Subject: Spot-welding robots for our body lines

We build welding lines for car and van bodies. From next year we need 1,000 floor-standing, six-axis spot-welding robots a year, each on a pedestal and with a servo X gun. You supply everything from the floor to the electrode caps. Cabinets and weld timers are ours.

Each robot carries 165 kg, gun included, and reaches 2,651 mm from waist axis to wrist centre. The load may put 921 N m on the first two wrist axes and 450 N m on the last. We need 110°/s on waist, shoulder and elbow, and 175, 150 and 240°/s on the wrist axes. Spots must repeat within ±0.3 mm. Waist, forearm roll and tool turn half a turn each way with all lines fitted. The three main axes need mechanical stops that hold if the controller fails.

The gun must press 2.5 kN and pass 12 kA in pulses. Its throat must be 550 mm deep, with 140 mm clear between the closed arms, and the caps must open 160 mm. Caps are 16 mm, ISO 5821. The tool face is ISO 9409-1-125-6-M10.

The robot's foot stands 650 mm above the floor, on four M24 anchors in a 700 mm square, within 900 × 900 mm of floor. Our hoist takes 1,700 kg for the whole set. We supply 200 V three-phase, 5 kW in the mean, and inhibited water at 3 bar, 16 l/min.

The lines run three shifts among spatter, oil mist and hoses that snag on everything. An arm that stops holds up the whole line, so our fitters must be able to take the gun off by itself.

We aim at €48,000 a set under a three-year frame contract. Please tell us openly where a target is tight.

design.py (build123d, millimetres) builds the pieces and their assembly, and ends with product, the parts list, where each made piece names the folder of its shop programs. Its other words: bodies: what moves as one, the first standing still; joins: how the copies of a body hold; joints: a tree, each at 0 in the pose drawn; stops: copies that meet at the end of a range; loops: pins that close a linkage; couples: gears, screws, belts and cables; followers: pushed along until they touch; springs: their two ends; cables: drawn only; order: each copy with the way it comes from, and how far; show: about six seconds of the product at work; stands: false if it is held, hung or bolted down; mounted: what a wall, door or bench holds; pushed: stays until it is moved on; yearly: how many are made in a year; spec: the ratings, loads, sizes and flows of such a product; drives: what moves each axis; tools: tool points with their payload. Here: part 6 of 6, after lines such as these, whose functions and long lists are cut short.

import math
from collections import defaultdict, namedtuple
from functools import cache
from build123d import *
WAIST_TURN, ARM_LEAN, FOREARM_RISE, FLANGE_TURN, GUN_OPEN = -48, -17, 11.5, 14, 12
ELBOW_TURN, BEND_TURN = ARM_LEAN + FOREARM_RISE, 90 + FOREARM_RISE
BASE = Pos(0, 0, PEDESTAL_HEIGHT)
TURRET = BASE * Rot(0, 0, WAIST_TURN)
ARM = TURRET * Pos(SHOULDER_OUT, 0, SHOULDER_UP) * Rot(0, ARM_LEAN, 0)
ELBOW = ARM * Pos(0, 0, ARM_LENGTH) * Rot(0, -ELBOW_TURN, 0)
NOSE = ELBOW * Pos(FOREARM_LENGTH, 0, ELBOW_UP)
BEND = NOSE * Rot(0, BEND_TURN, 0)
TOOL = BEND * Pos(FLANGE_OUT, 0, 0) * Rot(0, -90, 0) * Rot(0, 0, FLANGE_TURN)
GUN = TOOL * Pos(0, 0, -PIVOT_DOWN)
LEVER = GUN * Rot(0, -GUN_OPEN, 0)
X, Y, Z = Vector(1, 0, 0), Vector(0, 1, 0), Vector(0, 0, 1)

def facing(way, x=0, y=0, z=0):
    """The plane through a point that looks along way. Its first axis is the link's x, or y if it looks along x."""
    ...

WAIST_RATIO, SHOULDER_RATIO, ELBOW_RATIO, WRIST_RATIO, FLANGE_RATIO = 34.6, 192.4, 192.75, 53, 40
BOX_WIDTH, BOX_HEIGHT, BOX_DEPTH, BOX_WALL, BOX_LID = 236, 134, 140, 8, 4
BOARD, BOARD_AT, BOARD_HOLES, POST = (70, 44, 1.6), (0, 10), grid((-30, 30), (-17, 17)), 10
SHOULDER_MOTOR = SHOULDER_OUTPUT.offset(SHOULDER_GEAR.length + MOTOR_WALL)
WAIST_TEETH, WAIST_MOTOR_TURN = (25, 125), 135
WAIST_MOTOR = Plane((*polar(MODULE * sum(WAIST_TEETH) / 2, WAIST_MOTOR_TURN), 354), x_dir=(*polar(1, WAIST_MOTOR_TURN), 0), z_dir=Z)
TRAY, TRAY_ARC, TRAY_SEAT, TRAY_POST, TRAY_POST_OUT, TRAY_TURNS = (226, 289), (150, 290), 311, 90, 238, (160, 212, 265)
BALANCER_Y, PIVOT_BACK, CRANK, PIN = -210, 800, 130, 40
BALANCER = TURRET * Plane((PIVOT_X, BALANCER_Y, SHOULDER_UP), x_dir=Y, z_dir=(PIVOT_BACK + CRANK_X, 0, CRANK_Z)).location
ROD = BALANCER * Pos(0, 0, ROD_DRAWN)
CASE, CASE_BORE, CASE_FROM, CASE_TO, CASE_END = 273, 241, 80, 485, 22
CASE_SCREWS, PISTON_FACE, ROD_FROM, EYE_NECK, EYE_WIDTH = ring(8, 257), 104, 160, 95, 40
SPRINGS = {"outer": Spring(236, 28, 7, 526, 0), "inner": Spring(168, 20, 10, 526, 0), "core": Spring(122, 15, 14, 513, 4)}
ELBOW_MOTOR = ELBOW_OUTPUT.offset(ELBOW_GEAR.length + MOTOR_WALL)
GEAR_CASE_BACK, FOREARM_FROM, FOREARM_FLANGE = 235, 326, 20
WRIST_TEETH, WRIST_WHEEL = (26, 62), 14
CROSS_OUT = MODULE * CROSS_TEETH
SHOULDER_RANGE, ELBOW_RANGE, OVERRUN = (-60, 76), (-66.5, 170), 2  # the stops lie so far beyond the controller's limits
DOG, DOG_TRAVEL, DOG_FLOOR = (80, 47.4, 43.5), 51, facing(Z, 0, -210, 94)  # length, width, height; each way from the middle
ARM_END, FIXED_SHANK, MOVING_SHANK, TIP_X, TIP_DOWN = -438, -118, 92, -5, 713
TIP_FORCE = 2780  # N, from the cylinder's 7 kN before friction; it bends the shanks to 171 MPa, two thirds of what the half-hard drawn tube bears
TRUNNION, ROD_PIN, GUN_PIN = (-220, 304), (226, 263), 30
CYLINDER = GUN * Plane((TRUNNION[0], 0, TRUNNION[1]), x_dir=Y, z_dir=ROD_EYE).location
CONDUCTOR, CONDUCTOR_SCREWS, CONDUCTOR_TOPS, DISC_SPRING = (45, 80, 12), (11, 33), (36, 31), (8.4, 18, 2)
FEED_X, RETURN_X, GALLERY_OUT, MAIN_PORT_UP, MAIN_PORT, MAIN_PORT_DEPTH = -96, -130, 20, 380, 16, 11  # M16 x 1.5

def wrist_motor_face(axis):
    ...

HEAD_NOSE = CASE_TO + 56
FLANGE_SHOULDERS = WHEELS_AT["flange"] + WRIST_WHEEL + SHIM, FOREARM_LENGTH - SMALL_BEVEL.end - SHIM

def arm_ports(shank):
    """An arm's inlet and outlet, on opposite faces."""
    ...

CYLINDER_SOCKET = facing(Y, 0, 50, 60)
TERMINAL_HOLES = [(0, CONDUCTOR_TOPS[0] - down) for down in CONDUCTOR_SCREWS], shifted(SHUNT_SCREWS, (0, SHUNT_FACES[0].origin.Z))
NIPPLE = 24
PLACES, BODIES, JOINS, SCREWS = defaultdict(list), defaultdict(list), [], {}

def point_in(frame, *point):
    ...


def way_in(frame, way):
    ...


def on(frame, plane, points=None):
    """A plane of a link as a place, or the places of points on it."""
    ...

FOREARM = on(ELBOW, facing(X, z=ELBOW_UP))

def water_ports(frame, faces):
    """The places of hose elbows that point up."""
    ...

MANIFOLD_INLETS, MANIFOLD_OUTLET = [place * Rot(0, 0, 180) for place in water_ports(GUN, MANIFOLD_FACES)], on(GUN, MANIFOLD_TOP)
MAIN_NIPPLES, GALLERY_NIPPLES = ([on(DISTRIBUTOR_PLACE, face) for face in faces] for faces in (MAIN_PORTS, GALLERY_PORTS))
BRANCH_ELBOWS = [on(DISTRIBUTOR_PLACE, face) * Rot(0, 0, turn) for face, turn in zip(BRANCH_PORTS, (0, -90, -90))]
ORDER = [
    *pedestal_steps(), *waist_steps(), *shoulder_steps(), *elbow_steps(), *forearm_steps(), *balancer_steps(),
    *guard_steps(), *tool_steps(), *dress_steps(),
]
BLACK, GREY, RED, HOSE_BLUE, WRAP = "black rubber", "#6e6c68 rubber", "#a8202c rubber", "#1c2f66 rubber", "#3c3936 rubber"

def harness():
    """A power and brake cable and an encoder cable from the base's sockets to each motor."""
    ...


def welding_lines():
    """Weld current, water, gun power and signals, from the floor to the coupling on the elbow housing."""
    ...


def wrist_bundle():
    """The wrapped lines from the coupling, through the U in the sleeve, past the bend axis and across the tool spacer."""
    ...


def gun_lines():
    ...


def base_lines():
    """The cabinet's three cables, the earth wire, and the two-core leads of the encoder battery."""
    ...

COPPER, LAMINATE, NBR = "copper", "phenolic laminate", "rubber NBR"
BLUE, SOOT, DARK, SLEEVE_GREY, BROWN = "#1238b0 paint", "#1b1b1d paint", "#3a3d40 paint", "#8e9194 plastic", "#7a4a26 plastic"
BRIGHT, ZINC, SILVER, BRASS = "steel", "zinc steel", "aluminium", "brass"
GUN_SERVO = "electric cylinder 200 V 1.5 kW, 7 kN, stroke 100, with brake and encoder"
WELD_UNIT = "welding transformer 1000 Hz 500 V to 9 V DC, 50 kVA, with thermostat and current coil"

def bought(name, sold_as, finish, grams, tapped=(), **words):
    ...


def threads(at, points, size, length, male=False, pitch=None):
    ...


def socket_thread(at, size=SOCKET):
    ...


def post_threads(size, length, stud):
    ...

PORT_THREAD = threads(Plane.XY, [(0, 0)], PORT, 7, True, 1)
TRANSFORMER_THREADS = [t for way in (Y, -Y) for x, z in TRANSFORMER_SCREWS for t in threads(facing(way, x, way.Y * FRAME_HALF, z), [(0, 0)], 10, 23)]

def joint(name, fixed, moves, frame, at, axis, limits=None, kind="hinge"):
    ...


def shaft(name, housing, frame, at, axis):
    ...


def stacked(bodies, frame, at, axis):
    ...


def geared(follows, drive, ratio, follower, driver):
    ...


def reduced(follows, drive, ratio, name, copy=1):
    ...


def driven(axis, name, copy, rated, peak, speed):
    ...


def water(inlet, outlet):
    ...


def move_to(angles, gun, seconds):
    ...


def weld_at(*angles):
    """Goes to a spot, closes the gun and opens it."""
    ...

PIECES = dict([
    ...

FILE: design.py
    bought("Branch grommet", "split strain-relief grommet 64 x 6, bore 39", BLACK, 80, material=NBR),
    bought("Wide insert", "split rubber clamp insert 96 x 50 x 40, bores 39 and 42", BLACK, 105, material=NBR),
    bought("Hose insert", "split rubber clamp insert 50 x 50 x 30, bore 39", BLACK, 45, material=NBR),
    bought("Bundle insert", "split rubber clamp insert 50 x 50 x 30, bore 45", BLACK, 32, material=NBR),
    bought("Tray post", "hexagon spacer M8 x 90, male and female", ZINC, 100, post_threads(8, TRAY_POST, 12)),
    bought("Stop buffer", "polyurethane buffer sleeve 40 x 56 x 43, 95 Shore A", SOOT, 62, material="TPU"),
    bought("Dog pad", "polyurethane plug buffer 40 x 12, 95 Shore A", SOOT, 22, material="TPU"),
    bought("Entry insert", "split rubber clamp insert 96 x 50 x 40, bores 39 and 22", BLACK, 150, material=NBR),
    ("Button screw", {"bought": "ISO7380 M6x12"}),
    bought("Board post", "hexagon spacer M3 x 10, male and female", BRASS, 2, post_threads(3, POST, BOX_LID)),
    bought("Holder", "AA holder with fuse, lead and plug", "black plastic", 8, material="PP"),
    bought("Encoder battery", "primary lithium cell ER14505, 3.6 V 2.6 Ah", "white plastic", 18),
    bought("Line coupling", "bulkhead multi-coupling for weld current, water and signals", GREY, 900),
    bought("Gun cylinder", GUN_SERVO, SOOT, 10500, socket_thread(CYLINDER_SOCKET)),
    bought("Gun rod", GUN_SERVO, "chrome", 1600),
    bought("Transformer", WELD_UNIT, DARK, 17000, TRANSFORMER_THREADS),
    bought("Long terminal", WELD_UNIT, COPPER, 490, material=COPPER),
    bought("Short terminal", WELD_UNIT, COPPER, 190, threads(facing(Z, z=CONDUCTOR[2]), TERMINAL_HOLES[1], 8, CONDUCTOR[2]), material=COPPER),
    bought("Shunt end", "sleeved laminated copper shunt 45 x 18, 810 mm2, with press-welded silvered ends", COPPER, 240, material=COPPER),
    bought("Disc washer", "conical spring washer DIN 6796 8", ZINC, 3),
    *[bought(f"{side} cooling tube", "PTFE hose 6 x 0.5", "white plastic", 8, material="PTFE", flexible=True) for side in ("Fixed", "Moving")],
    bought("Junction box", "gun junction box with weld, servo, signal and water connectors", SOOT, 1500),
    bought("Water elbow", "hose elbow M10x1 for 10 mm hose", BRASS, 30, PORT_THREAD),
    bought("Hose nipple", "straight hose fitting M10x1 for 10 mm hose", BRASS, 16, PORT_THREAD),
    bought("Main nipple", "straight hose fitting M16x1.5 for 16 mm hose", BRASS, 40, threads(Plane.XY, [(0, 0)], MAIN_PORT, MAIN_PORT_DEPTH, True, 1.5)),
    bought("Shank O ring", "O-ring 26 x 2.5", BLACK, 0.4, material="rubber EPDM"),
    bought("Flow switch", "calorimetric water flow switch 24 V, probe 4 x 33, with angled plug", "black plastic", 250, PORT_THREAD),
    bought("Electrode cap", "electrode cap ISO 5821 F 16 x 20, CuCrZr", COPPER, 24, material=COPPER),
])

WRIST_SPUR = -WRIST_TEETH[1] / WRIST_TEETH[0]

product = {
    "name": "Six-axis spot-welding robot with servo X gun",
    "yearly": 1000,
    "pieces": {**PIECES, **SCREWS},
    "bodies": dict(BODIES),
    "joins": JOINS,
    "joints": [
        joint("waist", "base", "turret", BASE, (0, 0, 200), Z, (-180 - WAIST_TURN, 180 - WAIST_TURN)),
        joint("shoulder", "turret", "arm", ARM, (0, -75, 0), Y, [limit - ARM_LEAN for limit in SHOULDER_RANGE]),
        # -142.5 to +230 degrees against the horizon are -66.5 to +170 against the lower arm
        joint("elbow", "arm", "elbow", ELBOW, (0, -200, 0), -Y, [limit - ELBOW_TURN for limit in ELBOW_RANGE]),
        # Roll and flange turn 360 degrees each way when bare; the welding lines allow 205
        joint("roll", "elbow", "nose", NOSE, (-260, 0, 0), X, (-205, 205)),
        joint("bend", "nose", "bend", NOSE, (0, 0, 0), Y, (-125 - BEND_TURN, 125 - BEND_TURN)),
        joint("flange", "bend", "gun", TOOL, (0, 0, 50), Z, (-205 - FLANGE_TURN, 205 - FLANGE_TURN)),
        joint("gun", "gun", "lever", GUN, (0, 0, 0), Y, (GUN_OPEN - 15, GUN_OPEN)),
        joint("cylinder swing", "gun", "cylinder", CYLINDER, (0, 0, 0), X),
        joint("gun stroke", "cylinder", "gun rod", CYLINDER, (0, 0, 200), Z, kind="slide"),
        joint("stop dog", "base", "stop dog", on(BASE, DOG_FLOOR), (DOG_TRAVEL, 0, DOG[2] / 2), -X, (0, 2 * DOG_TRAVEL), "slide"),
        joint("balancer swing", "turret", "balancer", BALANCER, (0, 0, 0), X),
        # The crank draws the rod out 109 mm at most, which leaves the springs 272 long
        joint("balancer stroke", "balancer", "balancer rod", BALANCER, (0, 0, HEAD_NOSE - 20), Z, kind="slide"),
        shaft("centre gear", "turret", TURRET, (0, 0, 240), Z),
        shaft("waist rotor", "turret", TURRET, WAIST_MOTOR.origin, Z),
        shaft("shoulder rotor", "turret", TURRET, SHOULDER_MOTOR.origin, Y),
        shaft("elbow rotor", "elbow", ELBOW, ELBOW_MOTOR.origin, Y),
        shaft("roll rotor", "elbow", ELBOW, wrist_motor_face("roll").origin, X),
        shaft("roll shaft", "elbow", FOREARM, (0, 0, FOREARM_FROM), Z),
        shaft("bend shaft", "nose", NOSE, (-100, 0, 0), X),
        shaft("bend input", "bend", NOSE, (0, -90, 0), Y),
        shaft("first cross shaft", "bend", NOSE, (0, 50, 0), Y),
        shaft("second cross shaft", "bend", BEND, (CROSS_OUT, 50, 0), Y),
        shaft("flange input", "bend", BEND, (160, 0, 0), X),
        # The wrist's axes are coupled: a shaft turns for its own axis and for each axis that it passes through.
        *stacked(["elbow", "bend motor bearings", "bend rotor"], ELBOW, wrist_motor_face("bend").origin, X),
        *stacked(["elbow", "flange motor front bearing", "flange motor rear bearing", "flange rotor"], ELBOW, wrist_motor_face("flange").origin, X),
        *stacked(["nose", "thrust ring", "flange shaft"], FOREARM, (0, 0, FLANGE_SHOULDERS[0] + 2), Z),
    ],
    # The controller limits the six axes. Two degrees further on the striker meets the dog, and the buffers their lugs.
    "stops": [
        {"joint": "gun", "at": GUN_OPEN, "between": ["Electrode cap-2", "Electrode cap-1"]},
        *[{"joint": "stop dog", "at": at, "between": [pad, "Base-1"]} for at, pad in ((0, "Dog pad-1"), (2 * DOG_TRAVEL, "Dog pad-2"))],
    ],
    "followers": [{"joint": "stop dog", "between": ["Stop dog-1", "Stop striker-1"], "pushed": True}],
    "loops": [
        {"between": ["balancer rod", "arm"], "at": point_in(ARM, -CRANK, BALANCER_Y, 0), "axis": way_in(ARM, Y)},
        {"between": ["gun rod", "lever"], "at": point_in(LEVER, ROD_PIN[0], 0, ROD_PIN[1]), "axis": way_in(GUN, Y)},
    ],
    "couples": [
        reduced("centre gear", "waist", -WAIST_RATIO, "Waist"),
        geared("waist rotor", "centre gear", -WAIST_TEETH[1] / WAIST_TEETH[0], "Waist pinion-1", "Centre gear-1"),
        reduced("shoulder rotor", "shoulder", SHOULDER_RATIO, "Shoulder"),
        reduced("elbow rotor", "elbow", ELBOW_RATIO, "Elbow"),
        reduced("roll shaft", "roll", WRIST_RATIO, "Wrist", 2),
        geared("roll rotor", "roll shaft", WRIST_SPUR, "Roll pinion-1", "Roll wheel-1"),
        reduced("bend input", "bend", -WRIST_RATIO, "Wrist"),
        geared("bend shaft", "bend input", 1 / WRIST_RATIO - 1, "Large bevel-2", "Large bevel-1"),  # 1:1, with the input counted against the bend housing
        geared("bend rotor", "bend shaft", WRIST_SPUR, "Bend pinion-1", "Bend wheel-1"),
        geared("bend motor bearings", "roll", WRIST_SPUR, "Bend pinion-1", "Bend wheel-1"),
        reduced("flange input", "flange", -FLANGE_RATIO, "Flange"),
        geared("second cross shaft", "flange input", -1, "Small bevel-2", "Small bevel-3"),
        geared("first cross shaft", "second cross shaft", -1, "Cross gear-1", "Cross gear-2"),
        geared("flange shaft", "first cross shaft", 1, "Small bevel-4", "Small bevel-1"),
        geared("thrust ring", "bend", 1, "Small bevel-4", "Small bevel-1"),
        geared("flange rotor", "flange shaft", WRIST_SPUR, "Flange pinion-1", "Flange wheel-1"),
        geared("flange motor rear bearing", "thrust ring", WRIST_SPUR, "Flange pinion-1", "Flange wheel-1"),
        geared("flange motor front bearing", "roll", WRIST_SPUR, "Flange pinion-1", "Flange wheel-1"),
    ],
    "springs": [
        {"copy": f"{name.title()} spring-1", "from": ["balancer", point_in(BALANCER, 0, 0, CASE_TO)], "to": ["balancer rod", point_in(ROD, 0, 0, PISTON_FACE + spring.step)]}
        for name, spring in SPRINGS.items()
    ],
    "drives": [
        driven("waist", "Main motor", 1, 3136, 7840, 110),
        # With the rated load at the wrist's centre the shoulder holds 4,360 N m at most beyond the balancer's share (at 40 degrees; 3,580 at full reach), and the elbow 3,450
        # Held ahead of the wrist, the load adds up to 921 to each: 5,281 passes the shoulder's rated torque, 4,371 stays within the elbow's
        driven("shoulder", "Main motor", 2, 4410, 11025, 110),
        driven("elbow", "Main motor", 3, 4900, 12250, 110),
        driven("roll", "Wrist motor", 1, 600, 1500, 175),
        {**driven("bend", "Wrist motor", 2, 600, 1500, 150), "with": "roll"},
        {**driven("flange", "Wrist motor", 3, 500, 1250, 240), "with": "bend"},  # and with roll
        {"joint": "gun", "by": ["Gun cylinder-1", "Gun rod-1"], "rated": 1200, "peak": round(TIP_FORCE * TIP_DOWN / 1000), "speed": 40, "brake": True},
    ],
    "tools": [{"on": "Tool flange-1", "at": point_in(TOOL, 0, 0, 0), "payload_kg": 165}],
    # Supply rails, all from the controller's and the weld timer's cabinets:
    #   200 V three-phase from one amplifier an axis:
    #     42 A (100 A for seconds) to motors 1-3: size 58 plug at the base, a 20 mm cable of 4 x 10 mm2 and an M40 plug each
    #     17 A (42 A for seconds) to motors 4-6: size 36 plug at the base, a 12 mm cable of 4 x 2.5 mm2 and an M23 plug each
    #   24 V, 1 A a brake, from the brake board: two cores in each motor's power cable
    #   5 V, 0.2 A an encoder, from the servo board: signal plug at the base, then a 6 mm cable and an M23 signal plug to each encoder
    #   3.6 V, 0.5 mA, from the cell through its holder's fuse and the battery board to the signal socket: keeps the counts;
    #     a new cell goes on the board's second header before the old one comes off
    #   500 V 1000 Hz, 216 A in pulses (100 A lasting), from the weld timer: a 22 mm cable of 3 x 25 mm2 to the line coupling,
    #     three single cores of 35 mm2 in the wrist bundle, and the 22 mm cable again from the junction box to the transformer
    #   9 V DC, 12 kA in pulses (5.6 kA lasting, 7 A/mm2 in the shunt): long terminal, conductor block, fixed arm, caps, moving arm,
    #     shunt block, shunt, short terminal; neither pole touches the frame
    #   200 V, 12 A, from the seventh amplifier, with brake and encoder: black line, wrist bundle, junction box, cylinder's plug
    #   24 V, 0.1 A, inputs of the weld timer: blue line to thermostat, current coil and flow switch
    # The cabinets hold a breaker for each rail. Earth goes by 10 mm2 from the power socket to a screw of its own in box and base,
    # and by a core of each power cable to every motor, the cylinder and the transformer's case.
    # Inhibited water comes and goes in the two red hoses, 14 l/min, by the junction box to the distributor. That feeds the transformer
    # and each arm apart; the arms' water returns through the manifold with the flow switch.
    # The stop buttons are on the cabinet, the pendant and the cell: their two channels drop the amplifiers' contactors and set all brakes.
    "cables": [*harness(), *welding_lines(), *wrist_bundle(), *gun_lines(), *base_lines()],
    "order": ORDER,
    "show": [*weld_at(-30, 35, 8, 0, -27, 40), *weld_at(45, 25, -10, 50, -70, -60), move_to((0, 0, 0, 0, 0, 0), 0, 1.5)],
    "stands": False,
    "mounted": ["Floor plate-1"],  # by four M24 anchors of the site
    "spec": {
        "grams": 1_100_000 + 80_000 + 230_000,  # the arm; gun and pedestal are estimates
        "volts": 200,
        "watts": 5000,
        "flows": [
            water(*water_ports(GUN, arm_ports(FIXED_SHANK))),
            water(*water_ports(LEVER, arm_ports(MOVING_SHANK))),
            *[water(inlet, MANIFOLD_OUTLET) for inlet in MANIFOLD_INLETS],
            *[{**water(elbow, elbow), "in": point_in(MAIN_NIPPLES[0], 0, 0, NIPPLE - 2)} for elbow in BRANCH_ELBOWS[:2]],
        ],
    },
}
